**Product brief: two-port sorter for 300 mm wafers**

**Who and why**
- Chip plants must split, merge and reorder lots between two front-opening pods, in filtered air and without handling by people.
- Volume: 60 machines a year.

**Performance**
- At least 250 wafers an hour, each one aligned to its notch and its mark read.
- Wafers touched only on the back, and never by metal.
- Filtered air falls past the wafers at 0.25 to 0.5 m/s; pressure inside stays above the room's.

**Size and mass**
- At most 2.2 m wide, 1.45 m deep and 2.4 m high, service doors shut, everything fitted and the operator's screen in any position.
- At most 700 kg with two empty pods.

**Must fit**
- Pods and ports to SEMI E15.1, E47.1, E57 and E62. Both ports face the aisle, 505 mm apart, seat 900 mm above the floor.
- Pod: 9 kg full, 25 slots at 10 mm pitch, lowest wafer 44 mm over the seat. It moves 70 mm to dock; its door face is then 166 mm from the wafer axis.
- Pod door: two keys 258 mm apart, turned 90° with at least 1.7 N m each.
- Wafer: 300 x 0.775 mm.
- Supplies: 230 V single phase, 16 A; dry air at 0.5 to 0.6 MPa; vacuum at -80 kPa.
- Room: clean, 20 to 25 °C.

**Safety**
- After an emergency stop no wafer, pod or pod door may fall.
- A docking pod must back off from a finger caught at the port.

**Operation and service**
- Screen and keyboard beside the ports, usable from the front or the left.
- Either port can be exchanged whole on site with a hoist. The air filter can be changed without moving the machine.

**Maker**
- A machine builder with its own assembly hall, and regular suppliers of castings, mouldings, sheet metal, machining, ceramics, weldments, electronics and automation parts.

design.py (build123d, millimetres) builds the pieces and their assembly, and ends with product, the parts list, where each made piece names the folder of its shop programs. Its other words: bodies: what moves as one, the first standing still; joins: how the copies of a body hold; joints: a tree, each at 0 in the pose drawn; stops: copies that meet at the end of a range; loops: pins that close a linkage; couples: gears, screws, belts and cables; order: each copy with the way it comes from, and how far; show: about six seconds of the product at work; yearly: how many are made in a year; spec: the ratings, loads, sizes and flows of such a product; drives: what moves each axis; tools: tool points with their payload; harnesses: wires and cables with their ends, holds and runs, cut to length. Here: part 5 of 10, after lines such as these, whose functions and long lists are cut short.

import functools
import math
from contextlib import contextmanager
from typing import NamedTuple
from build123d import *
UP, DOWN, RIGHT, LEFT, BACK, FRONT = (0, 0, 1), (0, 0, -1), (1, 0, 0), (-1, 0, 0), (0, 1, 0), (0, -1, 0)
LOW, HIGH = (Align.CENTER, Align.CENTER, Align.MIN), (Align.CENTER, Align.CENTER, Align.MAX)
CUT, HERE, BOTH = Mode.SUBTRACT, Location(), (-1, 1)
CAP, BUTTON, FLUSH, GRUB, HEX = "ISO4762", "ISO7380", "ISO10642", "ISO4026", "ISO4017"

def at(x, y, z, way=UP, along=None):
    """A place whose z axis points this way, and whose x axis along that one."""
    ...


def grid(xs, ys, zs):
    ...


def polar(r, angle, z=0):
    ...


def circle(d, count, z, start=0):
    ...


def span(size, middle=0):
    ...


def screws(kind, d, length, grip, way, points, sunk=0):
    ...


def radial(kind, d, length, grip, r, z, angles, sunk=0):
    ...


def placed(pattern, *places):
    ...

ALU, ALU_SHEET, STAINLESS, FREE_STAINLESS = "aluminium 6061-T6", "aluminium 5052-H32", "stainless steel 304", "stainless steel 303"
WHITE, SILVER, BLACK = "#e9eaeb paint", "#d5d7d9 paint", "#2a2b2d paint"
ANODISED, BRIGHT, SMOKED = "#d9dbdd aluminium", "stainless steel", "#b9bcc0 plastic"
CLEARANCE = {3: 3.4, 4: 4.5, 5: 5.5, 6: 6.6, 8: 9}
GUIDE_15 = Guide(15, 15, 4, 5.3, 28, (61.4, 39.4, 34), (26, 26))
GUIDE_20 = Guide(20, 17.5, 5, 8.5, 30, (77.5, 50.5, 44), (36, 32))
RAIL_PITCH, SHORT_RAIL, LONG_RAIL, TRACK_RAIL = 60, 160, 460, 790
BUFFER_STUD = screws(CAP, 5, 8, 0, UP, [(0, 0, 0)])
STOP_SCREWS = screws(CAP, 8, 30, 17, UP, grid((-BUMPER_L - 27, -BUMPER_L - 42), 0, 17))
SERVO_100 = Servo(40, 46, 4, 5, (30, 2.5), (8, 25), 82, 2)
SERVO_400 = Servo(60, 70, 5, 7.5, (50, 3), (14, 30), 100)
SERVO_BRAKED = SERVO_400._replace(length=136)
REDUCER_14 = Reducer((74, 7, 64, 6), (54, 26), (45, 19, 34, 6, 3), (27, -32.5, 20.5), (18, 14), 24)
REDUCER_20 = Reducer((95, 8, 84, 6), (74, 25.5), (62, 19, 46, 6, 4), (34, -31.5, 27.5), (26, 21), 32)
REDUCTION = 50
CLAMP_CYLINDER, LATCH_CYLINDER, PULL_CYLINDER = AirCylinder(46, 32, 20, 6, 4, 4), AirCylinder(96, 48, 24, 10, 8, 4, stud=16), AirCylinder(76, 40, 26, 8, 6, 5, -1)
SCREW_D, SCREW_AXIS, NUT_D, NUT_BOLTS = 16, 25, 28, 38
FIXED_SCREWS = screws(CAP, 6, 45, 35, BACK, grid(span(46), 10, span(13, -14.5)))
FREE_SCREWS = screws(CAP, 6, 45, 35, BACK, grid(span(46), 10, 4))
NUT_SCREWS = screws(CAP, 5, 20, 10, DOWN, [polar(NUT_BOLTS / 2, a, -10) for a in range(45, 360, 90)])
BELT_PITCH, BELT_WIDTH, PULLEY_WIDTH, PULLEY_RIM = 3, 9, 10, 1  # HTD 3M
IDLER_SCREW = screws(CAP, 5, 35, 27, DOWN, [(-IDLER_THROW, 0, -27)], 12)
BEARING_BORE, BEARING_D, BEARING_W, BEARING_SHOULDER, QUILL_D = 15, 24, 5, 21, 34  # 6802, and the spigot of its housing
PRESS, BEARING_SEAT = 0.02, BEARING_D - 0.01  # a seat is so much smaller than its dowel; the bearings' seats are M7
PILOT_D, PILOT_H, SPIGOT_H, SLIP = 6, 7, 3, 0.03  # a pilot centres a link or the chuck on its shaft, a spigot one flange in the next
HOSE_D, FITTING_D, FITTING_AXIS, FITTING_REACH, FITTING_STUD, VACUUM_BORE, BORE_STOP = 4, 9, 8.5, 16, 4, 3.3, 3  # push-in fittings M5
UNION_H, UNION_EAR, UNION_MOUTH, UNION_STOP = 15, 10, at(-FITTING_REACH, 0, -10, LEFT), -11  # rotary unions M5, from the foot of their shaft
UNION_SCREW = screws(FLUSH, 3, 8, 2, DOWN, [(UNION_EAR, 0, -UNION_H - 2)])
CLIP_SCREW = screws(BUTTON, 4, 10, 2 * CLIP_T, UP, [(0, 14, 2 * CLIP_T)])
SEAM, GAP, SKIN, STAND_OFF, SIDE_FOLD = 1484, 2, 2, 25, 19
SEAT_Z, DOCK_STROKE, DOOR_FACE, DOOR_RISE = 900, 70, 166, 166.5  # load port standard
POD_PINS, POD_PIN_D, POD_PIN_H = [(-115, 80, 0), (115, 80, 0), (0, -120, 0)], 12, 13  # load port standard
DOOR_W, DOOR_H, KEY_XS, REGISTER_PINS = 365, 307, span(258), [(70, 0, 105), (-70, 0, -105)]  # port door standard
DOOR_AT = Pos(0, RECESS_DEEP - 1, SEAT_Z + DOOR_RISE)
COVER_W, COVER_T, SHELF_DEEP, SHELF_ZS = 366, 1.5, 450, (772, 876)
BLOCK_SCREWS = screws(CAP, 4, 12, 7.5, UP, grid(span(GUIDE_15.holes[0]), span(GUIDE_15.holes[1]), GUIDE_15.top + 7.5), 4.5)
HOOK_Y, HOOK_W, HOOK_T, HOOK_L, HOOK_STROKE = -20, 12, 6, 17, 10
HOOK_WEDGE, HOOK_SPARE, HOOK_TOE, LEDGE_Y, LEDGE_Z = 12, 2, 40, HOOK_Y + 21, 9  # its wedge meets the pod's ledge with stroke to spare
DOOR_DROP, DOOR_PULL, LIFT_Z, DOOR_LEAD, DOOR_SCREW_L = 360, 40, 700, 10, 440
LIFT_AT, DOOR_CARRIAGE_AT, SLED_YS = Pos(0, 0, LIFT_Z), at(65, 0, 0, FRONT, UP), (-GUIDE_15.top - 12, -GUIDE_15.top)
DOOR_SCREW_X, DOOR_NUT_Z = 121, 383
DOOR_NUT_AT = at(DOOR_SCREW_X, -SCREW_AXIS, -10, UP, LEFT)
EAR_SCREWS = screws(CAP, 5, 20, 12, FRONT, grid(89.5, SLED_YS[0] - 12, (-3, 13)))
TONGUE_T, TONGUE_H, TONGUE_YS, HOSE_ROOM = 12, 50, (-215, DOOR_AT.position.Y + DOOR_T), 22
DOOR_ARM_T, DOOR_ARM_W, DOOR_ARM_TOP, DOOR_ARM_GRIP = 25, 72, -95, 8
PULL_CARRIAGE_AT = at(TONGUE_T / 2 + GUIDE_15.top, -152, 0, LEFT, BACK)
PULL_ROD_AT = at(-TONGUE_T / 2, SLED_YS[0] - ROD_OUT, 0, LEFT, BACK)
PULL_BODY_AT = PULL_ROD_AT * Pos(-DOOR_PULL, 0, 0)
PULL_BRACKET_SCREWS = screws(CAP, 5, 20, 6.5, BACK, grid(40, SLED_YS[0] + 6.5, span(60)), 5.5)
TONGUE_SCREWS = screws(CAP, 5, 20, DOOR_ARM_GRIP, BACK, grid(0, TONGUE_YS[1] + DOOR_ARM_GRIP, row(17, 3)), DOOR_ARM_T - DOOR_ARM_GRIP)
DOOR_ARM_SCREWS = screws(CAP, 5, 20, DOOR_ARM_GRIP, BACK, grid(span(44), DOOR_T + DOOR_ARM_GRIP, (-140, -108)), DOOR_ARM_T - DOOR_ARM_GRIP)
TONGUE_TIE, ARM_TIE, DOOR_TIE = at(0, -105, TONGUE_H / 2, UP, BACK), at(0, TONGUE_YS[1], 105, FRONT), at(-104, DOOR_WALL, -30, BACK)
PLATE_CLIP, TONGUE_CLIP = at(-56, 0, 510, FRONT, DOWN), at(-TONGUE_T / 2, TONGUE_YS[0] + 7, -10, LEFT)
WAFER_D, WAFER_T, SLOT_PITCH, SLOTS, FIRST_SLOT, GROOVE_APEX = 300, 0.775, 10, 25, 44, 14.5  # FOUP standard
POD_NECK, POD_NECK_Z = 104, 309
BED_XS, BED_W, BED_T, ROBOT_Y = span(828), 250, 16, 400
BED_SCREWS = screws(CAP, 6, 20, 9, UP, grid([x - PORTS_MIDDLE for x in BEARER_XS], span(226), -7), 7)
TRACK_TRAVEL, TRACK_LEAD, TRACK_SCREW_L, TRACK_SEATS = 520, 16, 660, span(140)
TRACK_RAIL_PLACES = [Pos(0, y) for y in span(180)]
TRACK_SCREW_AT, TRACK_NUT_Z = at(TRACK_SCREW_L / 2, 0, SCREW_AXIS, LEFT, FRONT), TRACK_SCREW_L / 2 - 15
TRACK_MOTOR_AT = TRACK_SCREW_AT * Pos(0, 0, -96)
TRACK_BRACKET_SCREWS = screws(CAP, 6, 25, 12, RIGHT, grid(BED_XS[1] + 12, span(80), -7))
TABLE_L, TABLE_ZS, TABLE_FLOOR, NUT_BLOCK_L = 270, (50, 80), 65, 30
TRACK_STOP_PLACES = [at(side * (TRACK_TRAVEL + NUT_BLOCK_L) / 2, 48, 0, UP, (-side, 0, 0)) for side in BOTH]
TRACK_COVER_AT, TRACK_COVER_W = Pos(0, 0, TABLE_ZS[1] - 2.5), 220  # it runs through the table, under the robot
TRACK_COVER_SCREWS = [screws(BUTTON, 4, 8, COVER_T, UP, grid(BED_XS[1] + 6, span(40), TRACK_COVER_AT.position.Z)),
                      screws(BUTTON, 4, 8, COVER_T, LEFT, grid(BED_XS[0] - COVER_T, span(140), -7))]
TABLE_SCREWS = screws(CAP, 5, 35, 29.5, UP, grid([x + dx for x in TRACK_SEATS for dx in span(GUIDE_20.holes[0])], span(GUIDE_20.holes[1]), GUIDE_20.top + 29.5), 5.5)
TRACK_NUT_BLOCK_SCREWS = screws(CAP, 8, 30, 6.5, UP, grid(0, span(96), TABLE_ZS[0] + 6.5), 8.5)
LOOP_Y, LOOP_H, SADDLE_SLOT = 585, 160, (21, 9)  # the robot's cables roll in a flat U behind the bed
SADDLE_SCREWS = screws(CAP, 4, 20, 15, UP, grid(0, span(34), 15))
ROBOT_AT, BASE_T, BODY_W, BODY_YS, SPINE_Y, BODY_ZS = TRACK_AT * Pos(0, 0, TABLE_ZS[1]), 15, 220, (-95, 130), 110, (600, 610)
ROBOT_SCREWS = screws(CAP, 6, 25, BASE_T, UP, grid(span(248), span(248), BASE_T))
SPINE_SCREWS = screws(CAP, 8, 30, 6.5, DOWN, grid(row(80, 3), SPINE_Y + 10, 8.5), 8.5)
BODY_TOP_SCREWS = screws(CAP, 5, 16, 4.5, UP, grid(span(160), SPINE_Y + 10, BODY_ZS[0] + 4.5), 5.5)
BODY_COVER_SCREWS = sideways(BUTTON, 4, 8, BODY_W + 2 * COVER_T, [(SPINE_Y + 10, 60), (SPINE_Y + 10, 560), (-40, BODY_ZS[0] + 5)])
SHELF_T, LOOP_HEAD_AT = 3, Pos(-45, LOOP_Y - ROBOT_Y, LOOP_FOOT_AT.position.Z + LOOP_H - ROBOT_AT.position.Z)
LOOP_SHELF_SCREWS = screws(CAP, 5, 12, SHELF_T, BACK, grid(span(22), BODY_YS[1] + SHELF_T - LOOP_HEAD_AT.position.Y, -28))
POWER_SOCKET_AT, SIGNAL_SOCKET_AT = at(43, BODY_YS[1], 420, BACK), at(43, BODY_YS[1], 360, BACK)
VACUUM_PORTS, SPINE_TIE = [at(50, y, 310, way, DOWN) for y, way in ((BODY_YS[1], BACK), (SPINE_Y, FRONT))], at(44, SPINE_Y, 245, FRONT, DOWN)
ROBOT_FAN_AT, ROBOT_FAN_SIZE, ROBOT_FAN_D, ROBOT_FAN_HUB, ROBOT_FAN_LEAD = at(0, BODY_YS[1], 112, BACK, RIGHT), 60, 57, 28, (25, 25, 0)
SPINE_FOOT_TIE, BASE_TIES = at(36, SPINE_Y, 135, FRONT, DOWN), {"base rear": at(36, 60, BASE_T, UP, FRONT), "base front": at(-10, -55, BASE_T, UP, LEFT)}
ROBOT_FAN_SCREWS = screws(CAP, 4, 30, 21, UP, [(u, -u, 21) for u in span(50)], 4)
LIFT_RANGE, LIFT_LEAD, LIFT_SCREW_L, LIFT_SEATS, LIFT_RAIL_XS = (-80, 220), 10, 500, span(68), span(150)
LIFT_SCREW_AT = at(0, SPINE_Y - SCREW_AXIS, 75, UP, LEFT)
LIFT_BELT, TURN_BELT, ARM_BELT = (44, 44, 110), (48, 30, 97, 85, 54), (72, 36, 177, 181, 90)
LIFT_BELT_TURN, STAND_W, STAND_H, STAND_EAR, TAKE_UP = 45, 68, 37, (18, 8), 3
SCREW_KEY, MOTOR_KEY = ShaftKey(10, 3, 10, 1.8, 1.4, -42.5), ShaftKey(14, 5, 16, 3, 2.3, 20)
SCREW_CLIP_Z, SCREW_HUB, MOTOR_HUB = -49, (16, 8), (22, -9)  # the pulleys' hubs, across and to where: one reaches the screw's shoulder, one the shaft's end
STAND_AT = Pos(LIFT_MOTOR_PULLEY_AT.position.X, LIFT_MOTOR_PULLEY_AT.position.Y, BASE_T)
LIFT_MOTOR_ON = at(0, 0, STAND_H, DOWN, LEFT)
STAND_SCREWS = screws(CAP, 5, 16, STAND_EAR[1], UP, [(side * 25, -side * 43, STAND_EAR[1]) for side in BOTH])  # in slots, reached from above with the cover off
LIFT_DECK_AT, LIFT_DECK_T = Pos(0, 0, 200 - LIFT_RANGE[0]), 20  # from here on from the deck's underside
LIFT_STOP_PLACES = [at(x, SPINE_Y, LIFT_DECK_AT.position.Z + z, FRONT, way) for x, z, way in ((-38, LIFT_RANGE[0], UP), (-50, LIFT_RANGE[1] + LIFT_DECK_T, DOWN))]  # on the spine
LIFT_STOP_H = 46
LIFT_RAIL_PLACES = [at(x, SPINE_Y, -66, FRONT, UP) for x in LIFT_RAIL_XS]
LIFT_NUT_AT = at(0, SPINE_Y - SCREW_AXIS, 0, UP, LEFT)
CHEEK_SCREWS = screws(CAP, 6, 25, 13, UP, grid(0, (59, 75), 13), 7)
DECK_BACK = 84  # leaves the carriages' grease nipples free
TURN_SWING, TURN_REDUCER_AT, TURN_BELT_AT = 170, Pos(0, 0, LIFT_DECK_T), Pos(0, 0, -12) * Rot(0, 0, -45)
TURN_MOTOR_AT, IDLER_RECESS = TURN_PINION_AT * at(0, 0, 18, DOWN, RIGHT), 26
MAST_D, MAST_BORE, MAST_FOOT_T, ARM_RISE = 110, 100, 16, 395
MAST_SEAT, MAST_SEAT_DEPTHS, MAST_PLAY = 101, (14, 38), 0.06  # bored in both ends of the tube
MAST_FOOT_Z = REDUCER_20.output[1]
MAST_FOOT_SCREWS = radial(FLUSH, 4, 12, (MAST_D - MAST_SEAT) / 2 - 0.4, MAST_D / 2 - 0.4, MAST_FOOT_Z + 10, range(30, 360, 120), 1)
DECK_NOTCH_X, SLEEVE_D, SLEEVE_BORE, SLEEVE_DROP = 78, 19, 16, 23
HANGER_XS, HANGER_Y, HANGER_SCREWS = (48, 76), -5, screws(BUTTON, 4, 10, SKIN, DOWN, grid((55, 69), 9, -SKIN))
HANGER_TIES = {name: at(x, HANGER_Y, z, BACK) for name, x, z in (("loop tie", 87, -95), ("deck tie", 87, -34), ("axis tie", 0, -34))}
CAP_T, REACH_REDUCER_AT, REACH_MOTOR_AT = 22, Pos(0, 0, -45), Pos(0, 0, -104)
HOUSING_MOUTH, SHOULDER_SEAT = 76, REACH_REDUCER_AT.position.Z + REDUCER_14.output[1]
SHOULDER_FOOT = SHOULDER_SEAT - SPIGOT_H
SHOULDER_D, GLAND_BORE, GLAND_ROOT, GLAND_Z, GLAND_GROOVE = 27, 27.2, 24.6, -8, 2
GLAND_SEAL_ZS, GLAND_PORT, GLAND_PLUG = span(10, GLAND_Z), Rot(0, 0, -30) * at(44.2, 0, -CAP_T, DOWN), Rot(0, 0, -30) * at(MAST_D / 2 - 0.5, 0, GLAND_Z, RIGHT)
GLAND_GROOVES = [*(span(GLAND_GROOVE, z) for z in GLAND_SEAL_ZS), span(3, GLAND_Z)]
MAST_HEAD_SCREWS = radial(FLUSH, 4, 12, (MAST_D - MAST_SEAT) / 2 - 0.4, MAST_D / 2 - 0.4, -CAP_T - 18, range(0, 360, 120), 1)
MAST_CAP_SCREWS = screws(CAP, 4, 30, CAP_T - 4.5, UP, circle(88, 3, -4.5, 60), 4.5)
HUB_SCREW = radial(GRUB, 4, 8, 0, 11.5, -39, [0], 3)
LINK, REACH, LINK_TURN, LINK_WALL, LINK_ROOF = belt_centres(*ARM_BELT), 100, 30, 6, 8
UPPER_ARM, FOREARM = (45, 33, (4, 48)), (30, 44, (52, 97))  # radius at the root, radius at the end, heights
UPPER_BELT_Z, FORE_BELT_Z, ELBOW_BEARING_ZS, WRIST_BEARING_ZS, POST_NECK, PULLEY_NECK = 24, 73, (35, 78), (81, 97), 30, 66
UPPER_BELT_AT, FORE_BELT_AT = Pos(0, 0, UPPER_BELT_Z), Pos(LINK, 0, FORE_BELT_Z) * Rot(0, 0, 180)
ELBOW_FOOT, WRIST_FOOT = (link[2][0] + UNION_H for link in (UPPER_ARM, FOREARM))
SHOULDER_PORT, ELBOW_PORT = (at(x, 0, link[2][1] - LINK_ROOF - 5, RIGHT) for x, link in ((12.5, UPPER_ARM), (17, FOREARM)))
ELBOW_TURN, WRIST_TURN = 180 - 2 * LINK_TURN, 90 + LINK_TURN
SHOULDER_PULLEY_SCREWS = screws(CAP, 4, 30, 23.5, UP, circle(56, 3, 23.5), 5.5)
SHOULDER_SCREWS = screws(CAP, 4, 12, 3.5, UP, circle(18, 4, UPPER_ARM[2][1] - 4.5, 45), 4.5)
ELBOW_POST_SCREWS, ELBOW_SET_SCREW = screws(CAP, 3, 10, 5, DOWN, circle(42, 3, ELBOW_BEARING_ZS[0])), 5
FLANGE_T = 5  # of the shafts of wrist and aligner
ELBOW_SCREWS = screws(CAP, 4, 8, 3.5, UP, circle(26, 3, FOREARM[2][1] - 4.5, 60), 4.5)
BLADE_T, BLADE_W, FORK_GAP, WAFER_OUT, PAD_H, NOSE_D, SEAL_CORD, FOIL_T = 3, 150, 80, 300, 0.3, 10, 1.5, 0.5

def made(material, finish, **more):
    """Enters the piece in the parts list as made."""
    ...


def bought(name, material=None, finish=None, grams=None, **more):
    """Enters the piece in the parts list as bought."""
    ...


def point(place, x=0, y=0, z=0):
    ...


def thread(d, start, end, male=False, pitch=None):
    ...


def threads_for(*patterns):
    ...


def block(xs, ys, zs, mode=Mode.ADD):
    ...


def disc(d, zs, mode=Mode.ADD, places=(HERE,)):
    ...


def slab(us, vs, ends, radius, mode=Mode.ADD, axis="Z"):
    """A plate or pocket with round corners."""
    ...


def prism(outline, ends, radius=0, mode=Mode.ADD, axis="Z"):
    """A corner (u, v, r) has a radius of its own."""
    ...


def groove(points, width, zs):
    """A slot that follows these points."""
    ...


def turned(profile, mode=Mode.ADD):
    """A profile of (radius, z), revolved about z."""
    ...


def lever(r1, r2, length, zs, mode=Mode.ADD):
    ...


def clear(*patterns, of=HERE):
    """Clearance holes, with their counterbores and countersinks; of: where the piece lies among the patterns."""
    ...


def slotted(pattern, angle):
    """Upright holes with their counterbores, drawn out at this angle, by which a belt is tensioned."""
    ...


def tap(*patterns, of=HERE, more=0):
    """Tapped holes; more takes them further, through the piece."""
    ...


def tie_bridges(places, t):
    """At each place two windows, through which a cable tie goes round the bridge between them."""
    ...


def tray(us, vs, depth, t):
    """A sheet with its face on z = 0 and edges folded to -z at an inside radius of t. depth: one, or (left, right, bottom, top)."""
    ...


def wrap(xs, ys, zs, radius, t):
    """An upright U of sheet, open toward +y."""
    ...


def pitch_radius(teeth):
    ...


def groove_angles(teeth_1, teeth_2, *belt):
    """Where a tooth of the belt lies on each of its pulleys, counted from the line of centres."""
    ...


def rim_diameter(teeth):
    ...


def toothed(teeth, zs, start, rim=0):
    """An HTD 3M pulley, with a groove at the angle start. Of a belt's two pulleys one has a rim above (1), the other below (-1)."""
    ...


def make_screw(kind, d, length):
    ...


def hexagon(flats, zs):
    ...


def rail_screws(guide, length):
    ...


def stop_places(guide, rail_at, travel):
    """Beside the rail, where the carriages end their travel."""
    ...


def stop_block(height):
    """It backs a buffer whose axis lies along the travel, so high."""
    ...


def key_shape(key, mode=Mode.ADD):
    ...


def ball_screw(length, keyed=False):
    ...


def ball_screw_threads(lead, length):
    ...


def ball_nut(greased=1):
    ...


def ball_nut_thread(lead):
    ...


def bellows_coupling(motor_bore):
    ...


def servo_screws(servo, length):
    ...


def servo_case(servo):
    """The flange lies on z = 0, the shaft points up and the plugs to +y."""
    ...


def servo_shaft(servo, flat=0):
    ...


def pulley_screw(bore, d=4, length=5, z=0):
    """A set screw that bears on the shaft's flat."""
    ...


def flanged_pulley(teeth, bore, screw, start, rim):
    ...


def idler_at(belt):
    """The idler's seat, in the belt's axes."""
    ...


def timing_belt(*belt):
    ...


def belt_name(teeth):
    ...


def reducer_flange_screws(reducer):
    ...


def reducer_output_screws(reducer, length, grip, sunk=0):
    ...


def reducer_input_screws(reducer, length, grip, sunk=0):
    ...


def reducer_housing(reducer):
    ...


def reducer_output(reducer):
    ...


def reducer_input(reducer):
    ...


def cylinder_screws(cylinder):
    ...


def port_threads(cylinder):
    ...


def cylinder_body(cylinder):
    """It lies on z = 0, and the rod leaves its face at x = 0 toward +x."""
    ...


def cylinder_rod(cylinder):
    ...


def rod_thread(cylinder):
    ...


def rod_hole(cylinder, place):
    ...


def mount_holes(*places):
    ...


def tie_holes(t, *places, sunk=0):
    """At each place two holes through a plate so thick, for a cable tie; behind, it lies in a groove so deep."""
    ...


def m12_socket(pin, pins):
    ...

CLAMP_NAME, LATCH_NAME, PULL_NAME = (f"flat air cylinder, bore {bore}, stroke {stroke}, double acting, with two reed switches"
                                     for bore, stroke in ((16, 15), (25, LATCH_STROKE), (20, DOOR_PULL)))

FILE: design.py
@made(ALU, ANODISED)
def make_door_sled():
    edge = DOOR_SCREW_X - 25
    with BuildPart() as part:
        prism([(-34, -40), (70, -40), (edge, -20), (edge, 24), (45, 58), (-34, 58)], SLED_YS, axis="Y")
        slab(span(TONGUE_T + 4), (-TONGUE_H / 2 - 3, TONGUE_H / 2 + HOSE_ROOM), SLED_YS, 5.5, CUT, "Y")
        clear(placed(BLOCK_SCREWS, DOOR_CARRIAGE_AT), PULL_BRACKET_SCREWS)
        tap(EAR_SCREWS, more=4)
        rod_hole(PULL_CYLINDER, PULL_ROD_AT)
    return part.part


@made(ALU, ANODISED)
def make_door_nut_block():
    (left, right), ear = span(50, DOOR_SCREW_X), SLED_YS[0]
    with BuildPart() as part:
        prism([(83, ear - 12), (right, ear - 12), (right, -4), (left, -4), (left, ear), (83, ear)], (-10, 20))
        disc(NUT_D, (0, 30), CUT, [DOOR_NUT_AT])
        clear(EAR_SCREWS)
        tap(placed(NUT_SCREWS, DOOR_NUT_AT))
    return part.part


@made(ALU, ANODISED)
def make_pull_bracket():
    x, rail_at = PULL_CARRIAGE_AT.position.X, PULL_CARRIAGE_AT * Pos(DOOR_PULL / 2, 0)
    with BuildPart() as part:
        prism([(SLED_YS[0], -40), (SLED_YS[0], 40), (-215, 25), (-215, -25)], (x, x + 12), axis="X")
        tap(PULL_BRACKET_SCREWS)
        tap(placed(rail_screws(GUIDE_15, SHORT_RAIL), rail_at), placed(BUFFER_STUD, *stop_places(GUIDE_15, rail_at, DOOR_PULL)), more=5)
    return part.part


@made(ALU, ANODISED)
def make_door_tongue():
    with BuildPart() as part:
        block(span(TONGUE_T), TONGUE_YS, span(TONGUE_H))
        clear(placed(BLOCK_SCREWS, PULL_CARRIAGE_AT))
        tap(TONGUE_SCREWS)
        tap(placed(cylinder_screws(PULL_CYLINDER), PULL_BODY_AT), placed(CLIP_SCREW, TONGUE_CLIP), more=3)
        mount_holes(TONGUE_TIE)
    return part.part


@bought(PULL_NAME, "aluminium", "aluminium", 185, threads=port_threads(PULL_CYLINDER))
def make_pull_cylinder():
    return cylinder_body(PULL_CYLINDER)


@bought(PULL_NAME, STAINLESS, BRIGHT, 32, threads=rod_thread(PULL_CYLINDER))
def make_pull_rod():
    return cylinder_rod(PULL_CYLINDER)


@made(ALU, ANODISED)
def make_door_arm():
    top, half = DOOR_AT.position.Z - LIFT_Z + DOOR_ARM_TOP, DOOR_ARM_W / 2
    with BuildPart() as part:
        prism([(-25, -TONGUE_H / 2), (25, -TONGUE_H / 2), (half, top - 60), (half, top), (-half, top), (-half, top - 60)], (TONGUE_YS[1], TONGUE_YS[1] + DOOR_ARM_T), 5, axis="Y")
        clear(TONGUE_SCREWS)
        clear(placed(DOOR_ARM_SCREWS, DOOR_AT), of=LIFT_AT)
        tie_holes(DOOR_ARM_T, ARM_TIE)
    return part.part


# ======== Pods and wafer, in the dock's axes

POD = "FOUP for 25 wafers of 300 mm, without its door"


@bought(POD, "PC", "clear", 2900, prop=True)
def make_pod_shell():
    mouth = DOOR_FACE - 0.3
    with BuildPart() as part:
        block(span(340), (-165, 140), (30, 297))
        fillet(part.edges().filter_by(Axis.Z).group_by(Axis.Y)[0], 110)
        fillet([e for e in part.edges().filter_by(Plane.XY) if e.center().Y < 139], 8)
        slab(span(POD_NECK), span(POD_NECK), (297, POD_NECK_Z), 8)
        slab(span(POD_NECK - 10), span(POD_NECK - 10), (297, POD_NECK_Z), 5, CUT)
        slab(span(360), (18, 315), (85, 140), 22, axis="Y")
        slab(span(390), span(321, DOOR_RISE), (140, mouth), 24, axis="Y")
        prism([(-135, 100), (-135, 50), (-60, -132), (60, -132), (135, 50), (135, 100)], (5, 31), 12)
        with BuildSketch(Plane.XY.offset(34)) as room:
            with Locations((0, -161)):
                Rectangle(332, 161 + mouth, align=(Align.CENTER, Align.MIN))
            fillet(room.vertices().group_by(Axis.Y)[0], 106)
            with Locations(*[(x, 0) for x in span(WAFER_D + 22)]):
                Rectangle(20, 120, mode=CUT)
        extrude(amount=259, mode=CUT)
        slab(span(DOOR_W + 2), span(DOOR_H + 2, DOOR_RISE), (146, mouth), 10, CUT, "Y")
        with Locations(*grid(span(WAFER_D - 19), 0, [FIRST_SLOT + k * SLOT_PITCH for k in range(SLOTS)])):
            Box(22, 120, 2, align=HIGH)
        for x, y, _ in POD_PINS:
            with BuildSketch(Plane((x, y, GROOVE_APEX), x_dir=UP, z_dir=(x, y, 0))):
                Polygon((0, 0), (-10, 10), (-10, -10), align=None)
            extrude(amount=0.22 * math.hypot(x, y), both=True, mode=CUT)
        block(span(24), (HOOK_Y - 2, LEDGE_Y), (5, 20), CUT)  # the hook's pocket and ledge
        block(span(24), (HOOK_Y, HOOK_Y + 32), (LEDGE_Z, 20), CUT)
    return part.part


@bought(POD, "PC", "black plastic", 300, prop=True)
def make_pod_flange():
    with BuildPart() as part:
        slab(span(POD_NECK), span(POD_NECK), (POD_NECK_Z, 319), 8)
        slab(span(142), span(142), (319, 335), 8)
        slab(span(POD_NECK - 10), span(POD_NECK - 10), (POD_NECK_Z, 328), 5, CUT)
        with Locations((0, 0, 335)):
            Cone(12, 17, 5, align=HIGH, mode=CUT)
            with PolarLocations(71, 4):
                Box(12, 12, 16, rotation=(0, 0, 45), align=HIGH, mode=CUT)  # notches for the hoist's gripper
    return part.part


@bought("silicon wafer 300 x 0.775, notched", "silicon", "#5a6070 chrome", 127, prop=True)
def make_wafer():
    with BuildPart() as part:
        disc(WAFER_D, (0, WAFER_T))
        prism([(WAFER_D / 2 - 1, 0), (WAFER_D / 2 + 1, -2), (WAFER_D / 2 + 1, 2)], (0, WAFER_T), mode=CUT)
    return part.part


# ======== Track

TRACK_SCREW, LIFT_SCREW = (f"ball screw 16 x {lead}, {length} long, with flanged nut" for lead, length in ((TRACK_LEAD, TRACK_SCREW_L), (LIFT_LEAD, LIFT_SCREW_L)))
TRACK_MOTOR = "servo motor 60 flange, 400 W, 230 V, 1.27 N m, 3000 rpm, absolute encoder"
LIFT_MOTOR = f"{TRACK_MOTOR}, spring brake 24 V"
ARM_MOTOR = "servo motor 40 flange, 100 W, 230 V, 0.32 N m, 3000 rpm, absolute encoder"


@made(ALU, ANODISED)
def make_track_bed():
    with BuildPart() as part:
        block(BED_XS, span(BED_W), (-BED_T, 0))
        clear(BED_SCREWS)
        tap(placed(rail_screws(GUIDE_20, TRACK_RAIL), *TRACK_RAIL_PLACES), placed(FIXED_SCREWS, TRACK_SCREW_AT), placed(FREE_SCREWS, TRACK_SCREW_AT * Pos(0, 0, TRACK_SCREW_L)),
            TRACK_BRACKET_SCREWS, TRACK_COVER_SCREWS[1])
        tap(placed(STOP_SCREWS, *TRACK_STOP_PLACES), more=1)
    return part.part


@made(ALU, ANODISED)
def make_track_stop():
    return stop_block(SCREW_AXIS)


@made(STAINLESS, BRIGHT)
def make_track_cover():
    with BuildPart() as part:
        tray((BED_XS[0] - COVER_T, BED_XS[1] + 12), span(TRACK_COVER_W), (TRACK_COVER_AT.position.Z + 13, 0, 10, 10), COVER_T)
        clear(*TRACK_COVER_SCREWS, of=TRACK_COVER_AT)
    return part.part


@bought(TRACK_SCREW, "bearing steel", "ground steel", 1030, threads=ball_screw_threads(TRACK_LEAD, TRACK_SCREW_L))
def make_track_screw():
    return ball_screw(TRACK_SCREW_L)


@bought(TRACK_SCREW, "bearing steel", "ground steel", 230, threads=ball_nut_thread(TRACK_LEAD))
def make_track_nut():
    return ball_nut()


@bought(TRACK_MOTOR, "steel", "black paint", 1170)
def make_track_motor():
    return servo_case(SERVO_400)


@bought(TRACK_MOTOR, "steel", "ground steel", 130)
def make_track_motor_shaft():
    return servo_shaft(SERVO_400)


@bought("bellows coupling 32 x 40, clamp hubs 14 and 10", "aluminium", "aluminium", 52)
def make_track_coupling():
    return bellows_coupling(SERVO_400.shaft[0])


@made(ALU, ANODISED)
def make_track_motor_bracket():
    top = TRACK_COVER_AT.position.Z - COVER_T
    with BuildPart() as part:
        prism([(-50, -14), (50, -14), (50, 10), (33, top), (-33, top), (-50, 10)], (BED_XS[1], BED_XS[1] + 12), 3, axis="X")
        disc(SERVO_400.spigot[0], (0, 12), CUT, [TRACK_MOTOR_AT])
        clear(TRACK_BRACKET_SCREWS)
        tap(TRACK_COVER_SCREWS[0])
        tap(placed(servo_screws(SERVO_400, 16), TRACK_MOTOR_AT), more=3)
    return part.part


@made(ALU, ANODISED)
def make_track_nut_block():
    nut_at = TRACK_SCREW_AT * Pos(0, 0, TRACK_NUT_Z)
    with BuildPart() as part:
        block(span(NUT_BLOCK_L), span(128), (3, TABLE_ZS[0]))
        disc(NUT_D, (0, NUT_BLOCK_L), CUT, [nut_at])
        tap(placed(NUT_SCREWS, nut_at), TRACK_NUT_BLOCK_SCREWS)
    return part.part


@made(ALU, ANODISED)
def make_table_riser():
    with BuildPart() as part:
        block(span(200), span(GUIDE_20.block[2]), (GUIDE_20.top, TABLE_ZS[0]))
        clear(TABLE_SCREWS)
    return part.part


@made(ALU, ANODISED)
def make_track_table():
    with BuildPart() as part:
        slab(span(TABLE_L), span(TABLE_L), TABLE_ZS, 8)
        block(span(TABLE_L), span(TRACK_COVER_W + 6), (TABLE_FLOOR, TABLE_ZS[1]), CUT)
        clear(placed(TABLE_SCREWS, *TRACK_RAIL_PLACES), TRACK_NUT_BLOCK_SCREWS)
        tap(placed(ROBOT_SCREWS, Pos(0, 0, TABLE_ZS[1])))
    return part.part


@made("acetal (POM)", "black plastic")
def make_cable_saddle():
    with BuildPart() as part:
        slab(span(16), span(46), (0, SADDLE_SCREWS.grip), 3)
        block(span(16), span(SADDLE_SLOT[0]), (0, SADDLE_SLOT[1]), CUT)
        clear(SADDLE_SCREWS)
    return part.part


@made(ALU_SHEET, ANODISED)
def make_cable_shelf():
    with BuildPart() as part:
        tray(span(40), (BODY_YS[1] - LOOP_HEAD_AT.position.Y, 25), (0, 0, 40, 0), SHELF_T)
        clear(LOOP_SHELF_SCREWS)
        tap(SADDLE_SCREWS)
    return part.part


# ======== Robot: body and lift

@made(ALU, ANODISED)
def make_robot_base():
    with BuildPart() as part:
        slab(span(TABLE_L), span(TABLE_L), (0, BASE_T), 8)
        clear(ROBOT_SCREWS, SPINE_SCREWS)
        tie_holes(BASE_T, *BASE_TIES.values(), sunk=3)
        tap(placed(STAND_SCREWS, STAND_AT))
    return part.part


@made(ALU, ANODISED)
def make_robot_spine():
    rails = [LIFT_DECK_AT * place * Pos(sum(LIFT_RANGE) / 2, 0) for place in LIFT_RAIL_PLACES]
    with BuildPart() as part:
        block(span(BODY_W), (SPINE_Y, BODY_YS[1]), (BASE_T, BODY_ZS[0]))
        for d, place in ((20, POWER_SOCKET_AT), (16, SIGNAL_SOCKET_AT), (5, VACUUM_PORTS[0])):  # M20 x 1.5, M16 x 1.5, M5
            disc(d, (SPINE_Y - BODY_YS[1], 0), CUT, [place])
        for d, place in ((ROBOT_FAN_D, ROBOT_FAN_AT), (5.5, ROBOT_FAN_AT * Pos(*ROBOT_FAN_LEAD))):
            disc(d, (SPINE_Y - BODY_YS[1], 0), CUT, [place])
        mount_holes(SPINE_TIE, SPINE_FOOT_TIE)
        tap(placed(STOP_SCREWS, *LIFT_STOP_PLACES), more=5)
        tap(placed(LOOP_SHELF_SCREWS, LOOP_HEAD_AT))
        tap(placed(rail_screws(GUIDE_15, LONG_RAIL), *rails), placed(ROBOT_FAN_SCREWS, ROBOT_FAN_AT),
            placed(FIXED_SCREWS, LIFT_SCREW_AT), placed(FREE_SCREWS, LIFT_SCREW_AT * Pos(0, 0, LIFT_SCREW_L)), SPINE_SCREWS, BODY_TOP_SCREWS, BODY_COVER_SCREWS)
    return part.part


@made(ALU, ANODISED)
def make_lift_stop():
    return stop_block(LIFT_STOP_H)


# The fan draws more than the 17 m3/h that the sinking mast displaces, so that air always flows down into the gap round the mast.
ROBOT_FAN = "brushless motor with axial impeller and finger guard, 60 x 60 x 25, 24 V 2.4 W, 5000 rpm, 40 m3/h, 60 Pa"


@bought(ROBOT_FAN, "PBT", "black plastic", 50)
def make_robot_fan():
    return fan_frame(ROBOT_FAN_SIZE, ROBOT_FAN_D, ROBOT_FAN_HUB, ROBOT_FAN_SCREWS)


@bought(ROBOT_FAN, "PBT", "black plastic", 18)
def make_robot_fan_rotor():
    return fan_rotor(ROBOT_FAN_D, ROBOT_FAN_HUB, 14)


@bought("panel plug M23, 16 poles, 8 A 250 V, M20 x 1.5, crimp contacts", "brass", "nickel", 52, threads=thread(20, (0, 0, 0), (0, 0, -10), True, 1.5))
def make_power_socket():
    with BuildPart() as part:
        disc(20, (-10, 0))
        hexagon(25, (0, 5))
        disc(23, (5, 22))
        disc(19, (9, 22), CUT)
        disc(1, (9, 21), places=[*circle(14, 11, 0), *circle(6, 5, 0)])
    return part.part


@bought("panel plug M12, 12 poles, screened, M16 x 1.5, solder contacts", "brass", "nickel", 18, threads=thread(16, (0, 0, 0), (0, 0, -10), True, 1.5))
def make_signal_socket():
    return m12_socket(0.6, [*circle(6, 9, 0), *circle(2.2, 3, 0)])


@made(ALU, ANODISED)
def make_robot_top():
    with BuildPart() as part:
        block(span(BODY_W), BODY_YS, BODY_ZS)
        fillet(part.edges().filter_by(Axis.Z).group_by(Axis.Y)[0], 30)
        disc(MAST_D + 3, BODY_ZS, CUT)  # gap seal
        clear(BODY_TOP_SCREWS)
        tap(BODY_COVER_SCREWS)
    return part.part


@made(ALU_SHEET, WHITE)
def make_robot_cover():
    with BuildPart() as part:
        wrap(span(BODY_W + 2 * COVER_T), (BODY_YS[0] - COVER_T - 0.2, BODY_YS[1]), (BASE_T + 1, BODY_ZS[1]), 30, COVER_T)
        clear(BODY_COVER_SCREWS)
    return part.part


@bought(LIFT_SCREW, "bearing steel", "ground steel", 790, threads=ball_screw_threads(LIFT_LEAD, LIFT_SCREW_L))
def make_lift_screw():
    return ball_screw(LIFT_SCREW_L, keyed=True)


@bought(LIFT_SCREW, "bearing steel", "ground steel", 230, threads=ball_nut_thread(LIFT_LEAD))
def make_lift_nut():
    return ball_nut()


@bought(LIFT_MOTOR, "steel", "black paint", 1635)
def make_lift_motor():
    return servo_case(SERVO_BRAKED)


@bought(LIFT_MOTOR, "steel", "ground steel", 165, threads=thread(5, (0, 0, SERVO_BRAKED.shaft[1]), (0, 0, SERVO_BRAKED.shaft[1] - 12.5)))
def make_lift_motor_shaft():
    end = SERVO_BRAKED.shaft[1]
    with BuildPart() as part:
        add(servo_shaft(SERVO_BRAKED))
        key_shape(MOTOR_KEY, CUT)
        disc(5, (end - 12.5, end), CUT)  # M5
    return part.part


@bought("parallel key DIN 6885 A 3 x 3 x 10", "steel C45", "ground steel", 0.7)
def make_screw_key():
    with BuildPart() as part:
        key_shape(SCREW_KEY)
    return part.part


@bought("parallel key DIN 6885 A 5 x 5 x 16", "steel C45", "ground steel", 2.9)
def make_motor_key():
    with BuildPart() as part:
        key_shape(MOTOR_KEY)
    return part.part


@bought("button screw M5 x 10 with captive washer 20 x 1.5 and locking patch", "stainless steel", BRIGHT, 6, threads=thread(5, (0, 0, 0), (0, 0, -8.5), True))
def make_shaft_end_screw():
    with BuildPart() as part:
        disc(20, (0, 1.5))
        add(Pos(0, 0, 1.5) * make_screw(BUTTON, 5, 10))
    return part.part


@made(ALU, ANODISED)
def make_lift_motor_stand():
    with BuildPart() as part:
        slab(span(STAND_W), span(STAND_W), (0, STAND_H), 4)
        for x, y, _ in map(point, STAND_SCREWS.seats):
            side, half = math.copysign(1, x), STAND_EAR[0] / 2
            outer, inner, wall, end = x + side * half, x - side * half, -side * STAND_W / 2, y - side * half
            prism([(outer, 0), (outer, end, 4), (inner, end, 4), (inner, wall, 9), (0, wall), (0, 0)], (0, STAND_EAR[1]))
        slotted(STAND_SCREWS, LIFT_BELT_TURN)
        Box(120, rim_diameter(LIFT_BELT[1]) + 3, STAND_H - 10, rotation=(0, 0, LIFT_BELT_TURN), align=LOW, mode=CUT)
        disc(SERVO_400.spigot[0], (STAND_H - 4, STAND_H), CUT)
        disc(40, (0, STAND_H), CUT)
        tap(placed(servo_screws(SERVO_400, 16), LIFT_MOTOR_ON))
    return part.part


def key_screw(key):
    """A set screw that bears on the key, and takes up its play."""
    return radial(GRUB, 4, 5, 0, key.shaft / 2 - key.in_shaft + key.width + 5, 0, [0], 30)


def keyed_pulley(teeth, key, hub, start):
    """Its rim lies on the hub's side."""
    through = span(2 * PULLEY_WIDTH)
    with BuildPart() as part:
        toothed(teeth, span(PULLEY_WIDTH), start, 1 if hub[1] > 0 else -1)
        disc(hub[0], (0, hub[1]))
        disc(key.shaft, through, CUT)
        block((0, key.shaft / 2 + key.in_hub), span(key.width), through, CUT)
        disc(key_screw(key).d, (0, pitch_radius(teeth)), CUT, [at(0, 0, 0, RIGHT)])  # M4
    return part.part


@made(ALU, ANODISED)
def make_lift_screw_pulley():
    return keyed_pulley(LIFT_BELT[0], SCREW_KEY, SCREW_HUB, LIFT_BELT_TURN + groove_angles(*LIFT_BELT)[0])


@made(ALU, ANODISED)
def make_lift_motor_pulley():
    return keyed_pulley(LIFT_BELT[1], MOTOR_KEY, MOTOR_HUB, LIFT_BELT_TURN + groove_angles(*LIFT_BELT)[1])


@bought(belt_name(LIFT_BELT[2]), "rubber", "black rubber", 7, flexible=True)
def make_lift_belt():
    return timing_belt(*LIFT_BELT)


def cheek_block_screws():
    return placed(BLOCK_SCREWS._replace(sunk=23), *[Pos(-LIFT_RAIL_XS[0], 0) * LIFT_RAIL_PLACES[0] * Pos(x, 0) for x in LIFT_SEATS])


@made(ALU, ANODISED)
def make_deck_cheek():
    face = SPINE_Y - GUIDE_15.top
    with BuildPart() as part:
        prism([(face, 0), (face - 30, 0), (face - 30, -10), (face - 13, -122), (face, -122)], span(38), axis="X")
        clear(cheek_block_screws())
        tap(CHEEK_SCREWS)
    return part.part


@made(ALU, ANODISED)
def make_lift_deck():
    zs = (0, LIFT_DECK_T)
    with BuildPart() as part:
        prism([(-96, DECK_BACK), (-96, 30), (-45, -60), (35, -91), (96, -91), (96, -17), (DECK_NOTCH_X, -17), (DECK_NOTCH_X, 17), (96, 17),
               (96, DECK_BACK), (30, DECK_BACK), (30, 106), (-30, 106), (-30, DECK_BACK)], zs, 8)
        disc(REDUCER_20.body[0], zs, CUT)
        disc(NUT_D, zs, CUT, [LIFT_NUT_AT])
        disc(SERVO_100.spigot[0], span(2 * LIFT_DECK_T), CUT, [TURN_MOTOR_AT])
        with BuildSketch(Plane(TURN_MOTOR_AT)):
            RectangleRounded(SERVO_100.square + 4, SERVO_100.square + 4, 5)
        extrude(amount=-LIFT_DECK_T, mode=CUT)
        idler = placed(IDLER_SCREW, TURN_BELT_AT * idler_at(TURN_BELT))
        disc(IDLER_RECESS, (-idler.grip, 0), CUT, idler.seats)
        tap(idler, HANGER_SCREWS)
        clear(placed(CHEEK_SCREWS, *[Pos(x, 0) for x in LIFT_RAIL_XS]))
        tap(placed(NUT_SCREWS, LIFT_NUT_AT), placed(reducer_flange_screws(REDUCER_20), TURN_REDUCER_AT), placed(servo_screws(SERVO_100, 12), TURN_MOTOR_AT))
    return part.part


# ======== Robot: turn and reach drives

TURN_REDUCER, REACH_REDUCER = (f"strain wave reducer, hollow shaft, size {size}, {REDUCTION}:1, with crossed roller bearing" for size in (20, 14))


@bought(TURN_REDUCER, "steel", "blackened steel", 800)
def make_turn_reducer():
    return reducer_housing(REDUCER_20)


@bought(TURN_REDUCER, "steel", "ground steel", 380, threads=threads_for(reducer_output_screws(REDUCER_20, 5, 0)))
def make_turn_reducer_output():
    return reducer_output(REDUCER_20)


@bought(TURN_REDUCER, "steel", "ground steel", 120, threads=threads_for(reducer_input_screws(REDUCER_20, 4, 0)))
def make_turn_reducer_input():
    return reducer_input(REDUCER_20)


@bought(REACH_REDUCER, "steel", "blackened steel", 450)
def make_reach_reducer():
    return reducer_housing(REDUCER_14)


@bought(REACH_REDUCER, "steel", "ground steel", 190, threads=threads_for(reducer_output_screws(REDUCER_14, 4, 0)))
def make_reach_reducer_output():
    return reducer_output(REDUCER_14)


@bought(REACH_REDUCER, "steel", "ground steel", 70, threads=threads_for(reducer_input_screws(REDUCER_14, 4, 0)))
def make_reach_reducer_input():
    return reducer_input(REDUCER_14)


@bought(ARM_MOTOR, "steel", "black paint", 465)
def make_arm_motor():
    return servo_case(SERVO_100)


@bought(ARM_MOTOR, "steel", "ground steel", 35)
def make_arm_motor_shaft():
    return servo_shaft(SERVO_100, 16)


TURN_PULLEY_SCREWS, HUB_SCREWS = reducer_input_screws(REDUCER_20, 10, 6.5), reducer_input_screws(REDUCER_14, 16, 12)
MAST_SCREWS, SHOULDER_SHAFT_SCREWS = reducer_output_screws(REDUCER_20, 16, 11, 5), reducer_output_screws(REDUCER_14, 10, 6)


@made("acetal (POM)", "black plastic")
def make_cable_sleeve():
    """It hangs in the mast's foot, and keeps cables and hose off the turn reducer's fast shaft."""
    seat, foot, top, end = REDUCER_20.shaft[0] / 2 + 0.04, MAST_FOOT_Z, MAST_FOOT_Z + MAST_FOOT_T, -LIFT_DECK_T - SLEEVE_DROP
    r, bore = SLEEVE_D / 2, SLEEVE_BORE / 2
    with BuildPart() as part:
        turned([(bore, end), (r, end), (r, foot), (seat - 0.5, foot), (seat, foot + 2), (seat, top), (seat + 2, top), (seat + 2, top + 3), (bore, top + 3)])
    return part.part

@made(STAINLESS, BRIGHT)
def make_cable_hanger():
    """Under the deck: it holds the moving end of the lift's loop, and leads the reach drive's lines to the mast's axis."""
    (x, _, low), (_, _, high) = (point(HANGER_TIES[name]) for name in ("loop tie", "axis tie"))
    with BuildPart() as part:
        tray(HANGER_XS, (HANGER_Y - SKIN, 17), (0, 0, -high, 0), SKIN)
        prism([(-10, high + 8), (x + 10, high + 8), (x + 10, low - 8), (x - 10, low - 8), (HANGER_XS[0], high - 10), (-10, high - 10)], (HANGER_Y - SKIN, HANGER_Y), 3, axis="Y")
        tie_bridges(HANGER_TIES.values(), SKIN)
        clear(HANGER_SCREWS)
    return part.part


@made(ALU, ANODISED)
def make_turn_pulley():
    zs = span(PULLEY_WIDTH, TURN_BELT_AT.position.Z - LIFT_DECK_T)
    with BuildPart() as part:
        toothed(TURN_BELT[0], zs, TURN_BELT_AT.orientation.Z + groove_angles(*TURN_BELT)[0], -1)
        disc(REDUCER_20.drive[0], (REDUCER_20.drive[1], zs[1]), CUT)
        disc(REDUCER_20.shaft[1], (zs[0] - PULLEY_RIM, zs[1]), CUT)
        clear(TURN_PULLEY_SCREWS)
    return part.part


@made(ALU, ANODISED)
def make_turn_pinion():
    return flanged_pulley(TURN_BELT[1], 8, pulley_screw(8), groove_angles(*TURN_BELT)[1], 1)


@bought(belt_name(TURN_BELT[2]), "rubber", "black rubber", 7, flexible=True)
def make_turn_belt():
    return timing_belt(*TURN_BELT)


@made(ALU, ANODISED)
def make_mast_foot():
    with BuildPart() as part:
        disc(MAST_D, (MAST_FOOT_Z, MAST_FOOT_Z + 3))
        disc(MAST_SEAT - MAST_PLAY, (MAST_FOOT_Z, MAST_FOOT_Z + MAST_FOOT_T))
        disc(REDUCER_20.recess - SLIP, (MAST_FOOT_Z - SPIGOT_H, MAST_FOOT_Z))
        disc(REDUCER_20.shaft[0], (MAST_FOOT_Z - SPIGOT_H, MAST_FOOT_Z + MAST_FOOT_T), CUT)
        clear(MAST_SCREWS)
        tap(MAST_FOOT_SCREWS)
    return part.part


@made(ALU, ANODISED)
def make_mast():
    zs = (MAST_FOOT_Z + 3, ARM_RISE - CAP_T)
    with BuildPart() as part:
        disc(MAST_D, zs)
        disc(MAST_BORE, zs, CUT)
        for end, out, depth in zip(zs, BOTH, MAST_SEAT_DEPTHS):
            disc(MAST_SEAT, (end, end - out * depth), CUT)
        clear(MAST_FOOT_SCREWS, placed(MAST_HEAD_SCREWS, Pos(0, 0, ARM_RISE)))
    return part.part


@made(ALU, ANODISED)
def make_reach_housing():
    r, seat, motor, bore = (MAST_SEAT - MAST_PLAY) / 2, REACH_REDUCER_AT.position.Z, REACH_MOTOR_AT.position.Z, REDUCER_14.body[0] / 2
    with BuildPart() as part:
        turned([(SERVO_100.spigot[0] / 2, motor), (36, motor), (36, seat - 14), (r, seat - 14), (r, -CAP_T), (HOUSING_MOUTH / 2, -CAP_T), (HOUSING_MOUTH / 2, seat),
                (bore, seat), (bore, motor + 8), (SERVO_100.spigot[0] / 2, motor + 8)])
        disc(6, (0, 40), CUT, placed(HUB_SCREW, REACH_REDUCER_AT).seats)  # for the key to the hub's set screw
        disc(FITTING_D + 1, (0, -CAP_T - motor), CUT, [GLAND_PORT])  # way for the vacuum hose
        tap(MAST_HEAD_SCREWS, MAST_CAP_SCREWS, placed(reducer_flange_screws(REDUCER_14), REACH_REDUCER_AT), placed(servo_screws(SERVO_100, 12), REACH_MOTOR_AT))
    return part.part


@made(FREE_STAINLESS, BRIGHT)
def make_reach_hub():
    zs = (REDUCER_14.drive[1] - HUB_SCREWS.grip, REDUCER_14.drive[1])
    with BuildPart() as part:
        disc(REDUCER_14.drive[0], zs)
        disc(REDUCER_14.shaft[1] - SLIP, (zs[1], zs[1] + SPIGOT_H))
        disc(SERVO_100.shaft[0], (zs[0], zs[1] + SPIGOT_H), CUT)
        clear(HUB_SCREWS)
        tap(HUB_SCREW)
    return part.part


def side_port(place):
    """An M5 port on a flat, drilled through to the shaft's axis."""
    x, _, z = point(place)
    block((x, x + 2), span(20), (z - 5, z + 5), CUT)
    disc(5, (-FITTING_STUD - 3, 0), CUT, [place])
    disc(2.5, (-x, 0), CUT, [place])


def pilot(z):
    r, tip = (PILOT_D - SLIP) / 2, z + PILOT_H
    turned([(0, z), (r, z), (r, tip - 0.5), (r - 0.5, tip), (0, tip)])


def vacuum_bore(foot, top):
    disc(VACUUM_BORE, (foot, top), CUT)
    disc(5, (foot, foot + FITTING_STUD + 3), CUT)  # M5, for the rotary union or a plug


@made(FREE_STAINLESS, BRIGHT)
def make_shoulder_shaft():
    seat, top = SHOULDER_SEAT, UPPER_ARM[2][1] - LINK_ROOF
    with BuildPart() as part:
        turned([(0, seat), (22.5, seat), (22.5, seat + 6), (SHOULDER_D / 2, seat + 6), (SHOULDER_D / 2, top), (0, top)])
        for low, high in GLAND_GROOVES:
            turned([(GLAND_ROOT / 2, low), (SHOULDER_D, low), (SHOULDER_D, high), (GLAND_ROOT / 2, high)], CUT)
        disc(2.5, (0, SHOULDER_D), CUT, [at(0, 0, GLAND_Z, RIGHT)])
        disc(REDUCER_14.recess - SLIP, (SHOULDER_FOOT, seat))
        pilot(top)
        vacuum_bore(SHOULDER_FOOT, top - BORE_STOP)
        side_port(SHOULDER_PORT)
        clear(placed(SHOULDER_SHAFT_SCREWS, REACH_REDUCER_AT))
        tap(SHOULDER_SCREWS)
    return part.part


@bought("O-ring 24 x 1.5, FKM", "rubber FKM", "black rubber", 0.3)
def make_gland_seal():
    with BuildPart() as part:
        Torus((GLAND_ROOT + SEAL_CORD) / 2, SEAL_CORD / 2)
    return part.part


@bought("screw plug M5 x 5 with thread sealant", "stainless steel", BRIGHT, 0.6, threads=thread(5, (0, 0, 0), (0, 0, -5), True))
def make_gland_plug():
    with BuildPart() as part:
        disc(5, (-5, 0))
        with BuildSketch():
            RegularPolygon(1.25, 6, major_radius=False)
        extrude(amount=-2, mode=CUT)
    return part.part


@made(ALU, ANODISED)
def make_mast_cap():
    spigot, low, bore, lip = (HOUSING_MOUTH - SLIP) / 2, -CAP_T - SPIGOT_H, GLAND_BORE / 2, 2 * GLAND_Z
    with BuildPart() as part:
        turned([(bore, 0), (MAST_D / 2 - 2, 0), (MAST_D / 2, -2), (MAST_D / 2, -CAP_T), (spigot, -CAP_T), (spigot, low), (23.5, low), (23.5, lip), (bore + 0.5, lip), (bore, lip + 1.5)])
        disc(5, (-FITTING_STUD - 3, 0), CUT, [GLAND_PORT])  # M5
        disc(2.5, (-CAP_T - GLAND_Z, 0), CUT, [GLAND_PORT])
        disc(5, (-6.5, 1), CUT, [GLAND_PLUG])  # M5
        disc(VACUUM_BORE, (-MAST_D / 2, 0), CUT, [GLAND_PLUG])
        clear(MAST_CAP_SCREWS)
        tap(SHOULDER_PULLEY_SCREWS)
    return part.part


# ======== Robot: arm. Two belts keep the blade on a straight line through the mast's axis.

@made(ALU, ANODISED)
def make_shoulder_pulley():
    zs = span(PULLEY_WIDTH, UPPER_BELT_Z)
    with BuildPart() as part:
        toothed(ARM_BELT[0], zs, LINK_TURN + groove_angles(*ARM_BELT)[0], -1)
        disc(PULLEY_NECK, (0, zs[0]))
        disc(29, (0, zs[1]), CUT)
        clear(SHOULDER_PULLEY_SCREWS)
    return part.part


@bought(belt_name(ARM_BELT[2]), "rubber", "black rubber", 13, flexible=True)
def make_arm_belt():
    return timing_belt(*ARM_BELT)


def link_cover_screws(link):
    root, end, (z, _) = link
    return screws(FLUSH, 3, 8, SKIN, DOWN, [*grid(LINK / 2, span(root + end - LINK_WALL - 1), z - SKIN), (LINK + end - LINK_WALL / 2 - 0.5, 0, z - SKIN)])


def link_shell(link):
    root, end, zs = link
    lever(root, end, LINK, zs)
    lever(root - LINK_WALL, end - LINK_WALL, LINK, (zs[0], zs[1] - LINK_ROOF), CUT)
    disc(PILOT_D, zs, CUT)
    tap(link_cover_screws(link))


def link_cover(link, neck):
    """Its fork slides round the neck at the link's root, so that it comes off with the arm in place."""
    root, end, (z, _) = link
    with BuildPart() as part:
        lever(root, end, LINK, (z - SKIN, z))
        groove([(-root, 0), (0, 0)], neck + 2, (z - SKIN, z))
        block((-root, -0.6 * root), span(2 * root), (z - SKIN, z), CUT)
        clear(link_cover_screws(link), placed(UNION_SCREW, Pos(LINK, 0, z + UNION_H)))
    return part.part


def key_hole(turn, z):
    """A link's wall lets a key through to the set screw of the pulley at its end."""
    disc(CLEARANCE[ELBOW_SET_SCREW], (20, 60), CUT, [at(LINK, 0, z, polar(1, turn))])


@made(ALU, ANODISED)
def make_upper_arm():
    with BuildPart() as part:
        link_shell(UPPER_ARM)
        disc(QUILL_D, UPPER_ARM[2], CUT, [(LINK, 0)])
        key_hole(ELBOW_TURN, UPPER_BELT_Z)
        clear(SHOULDER_SCREWS)
        tap(placed(ELBOW_POST_SCREWS, Pos(LINK, 0)), placed(IDLER_SCREW, UPPER_BELT_AT * idler_at(ARM_BELT)))
    return part.part


@made(ALU_SHEET, ANODISED)
def make_upper_arm_cover():
    return link_cover(UPPER_ARM, PULLEY_NECK)


def bearing_seats(zs, places=(HERE,)):
    disc(BEARING_SHOULDER, zs, CUT, places)
    disc(BEARING_SEAT, (zs[0], zs[0] + BEARING_W), CUT, places)
    disc(BEARING_SEAT, (zs[1] - BEARING_W, zs[1]), CUT, places)


def flanged_shaft(foot, shoulder, pattern, flange=FLANGE_T):
    """The pulley's set screw bears on the flat."""
    r, top = BEARING_BORE / 2, shoulder + 1 + flange
    turned([(0, foot), (r - 0.5, foot), (r, foot + 0.5), (r, shoulder), (8.75, shoulder), (8.75, shoulder + 1), (18, shoulder + 1), (18, top), (0, top)])
    block((r - 0.5, r), span(BEARING_BORE), (foot, foot + PULLEY_WIDTH), CUT)
    tap(pattern)


def shaft_pulley(teeth, z, ring_z, start, rim, screw=4, screw_z=None):
    """Its hub bears on the inner ring above it."""
    zs = span(PULLEY_WIDTH, z)
    with BuildPart() as part:
        toothed(teeth, zs, start, rim)
        disc(17.5, (zs[1], ring_z))
        disc(BEARING_BORE, (zs[0] - PULLEY_RIM, ring_z), CUT)
        tap(pulley_screw(BEARING_BORE, screw, z=screw_z or z))
    return part.part


@made(ALU, ANODISED)
def make_elbow_post():
    low, zs = ELBOW_BEARING_ZS[0], span(PULLEY_WIDTH, FORE_BELT_Z)
    with BuildPart() as part:
        toothed(ARM_BELT[1], zs, ELBOW_TURN + 180 + groove_angles(*ARM_BELT)[1])
        turned([(0, low), (25, low), (25, low + 5), (QUILL_D / 2 - 0.02, low + 5), (QUILL_D / 2 - 0.02, UPPER_ARM[2][1]), (POST_NECK / 2, UPPER_ARM[2][1]), (POST_NECK / 2, zs[0]), (0, zs[0])])
        bearing_seats(ELBOW_BEARING_ZS)
        clear(ELBOW_POST_SCREWS)
    return part.part


@made(FREE_STAINLESS, BRIGHT)
def make_elbow_shaft():
    top = FOREARM[2][1] - LINK_ROOF
    with BuildPart() as part:
        flanged_shaft(ELBOW_FOOT, ELBOW_BEARING_ZS[1], ELBOW_SCREWS, top - ELBOW_BEARING_ZS[1] - 1)
        pilot(top)
        vacuum_bore(ELBOW_FOOT, top - BORE_STOP)
        side_port(ELBOW_PORT)
    return part.part


@made(ALU, ANODISED)
def make_elbow_pulley():
    return shaft_pulley(ARM_BELT[1], UPPER_BELT_Z, ELBOW_BEARING_ZS[0], groove_angles(*ARM_BELT)[1] - ELBOW_TURN, 1, ELBOW_SET_SCREW)
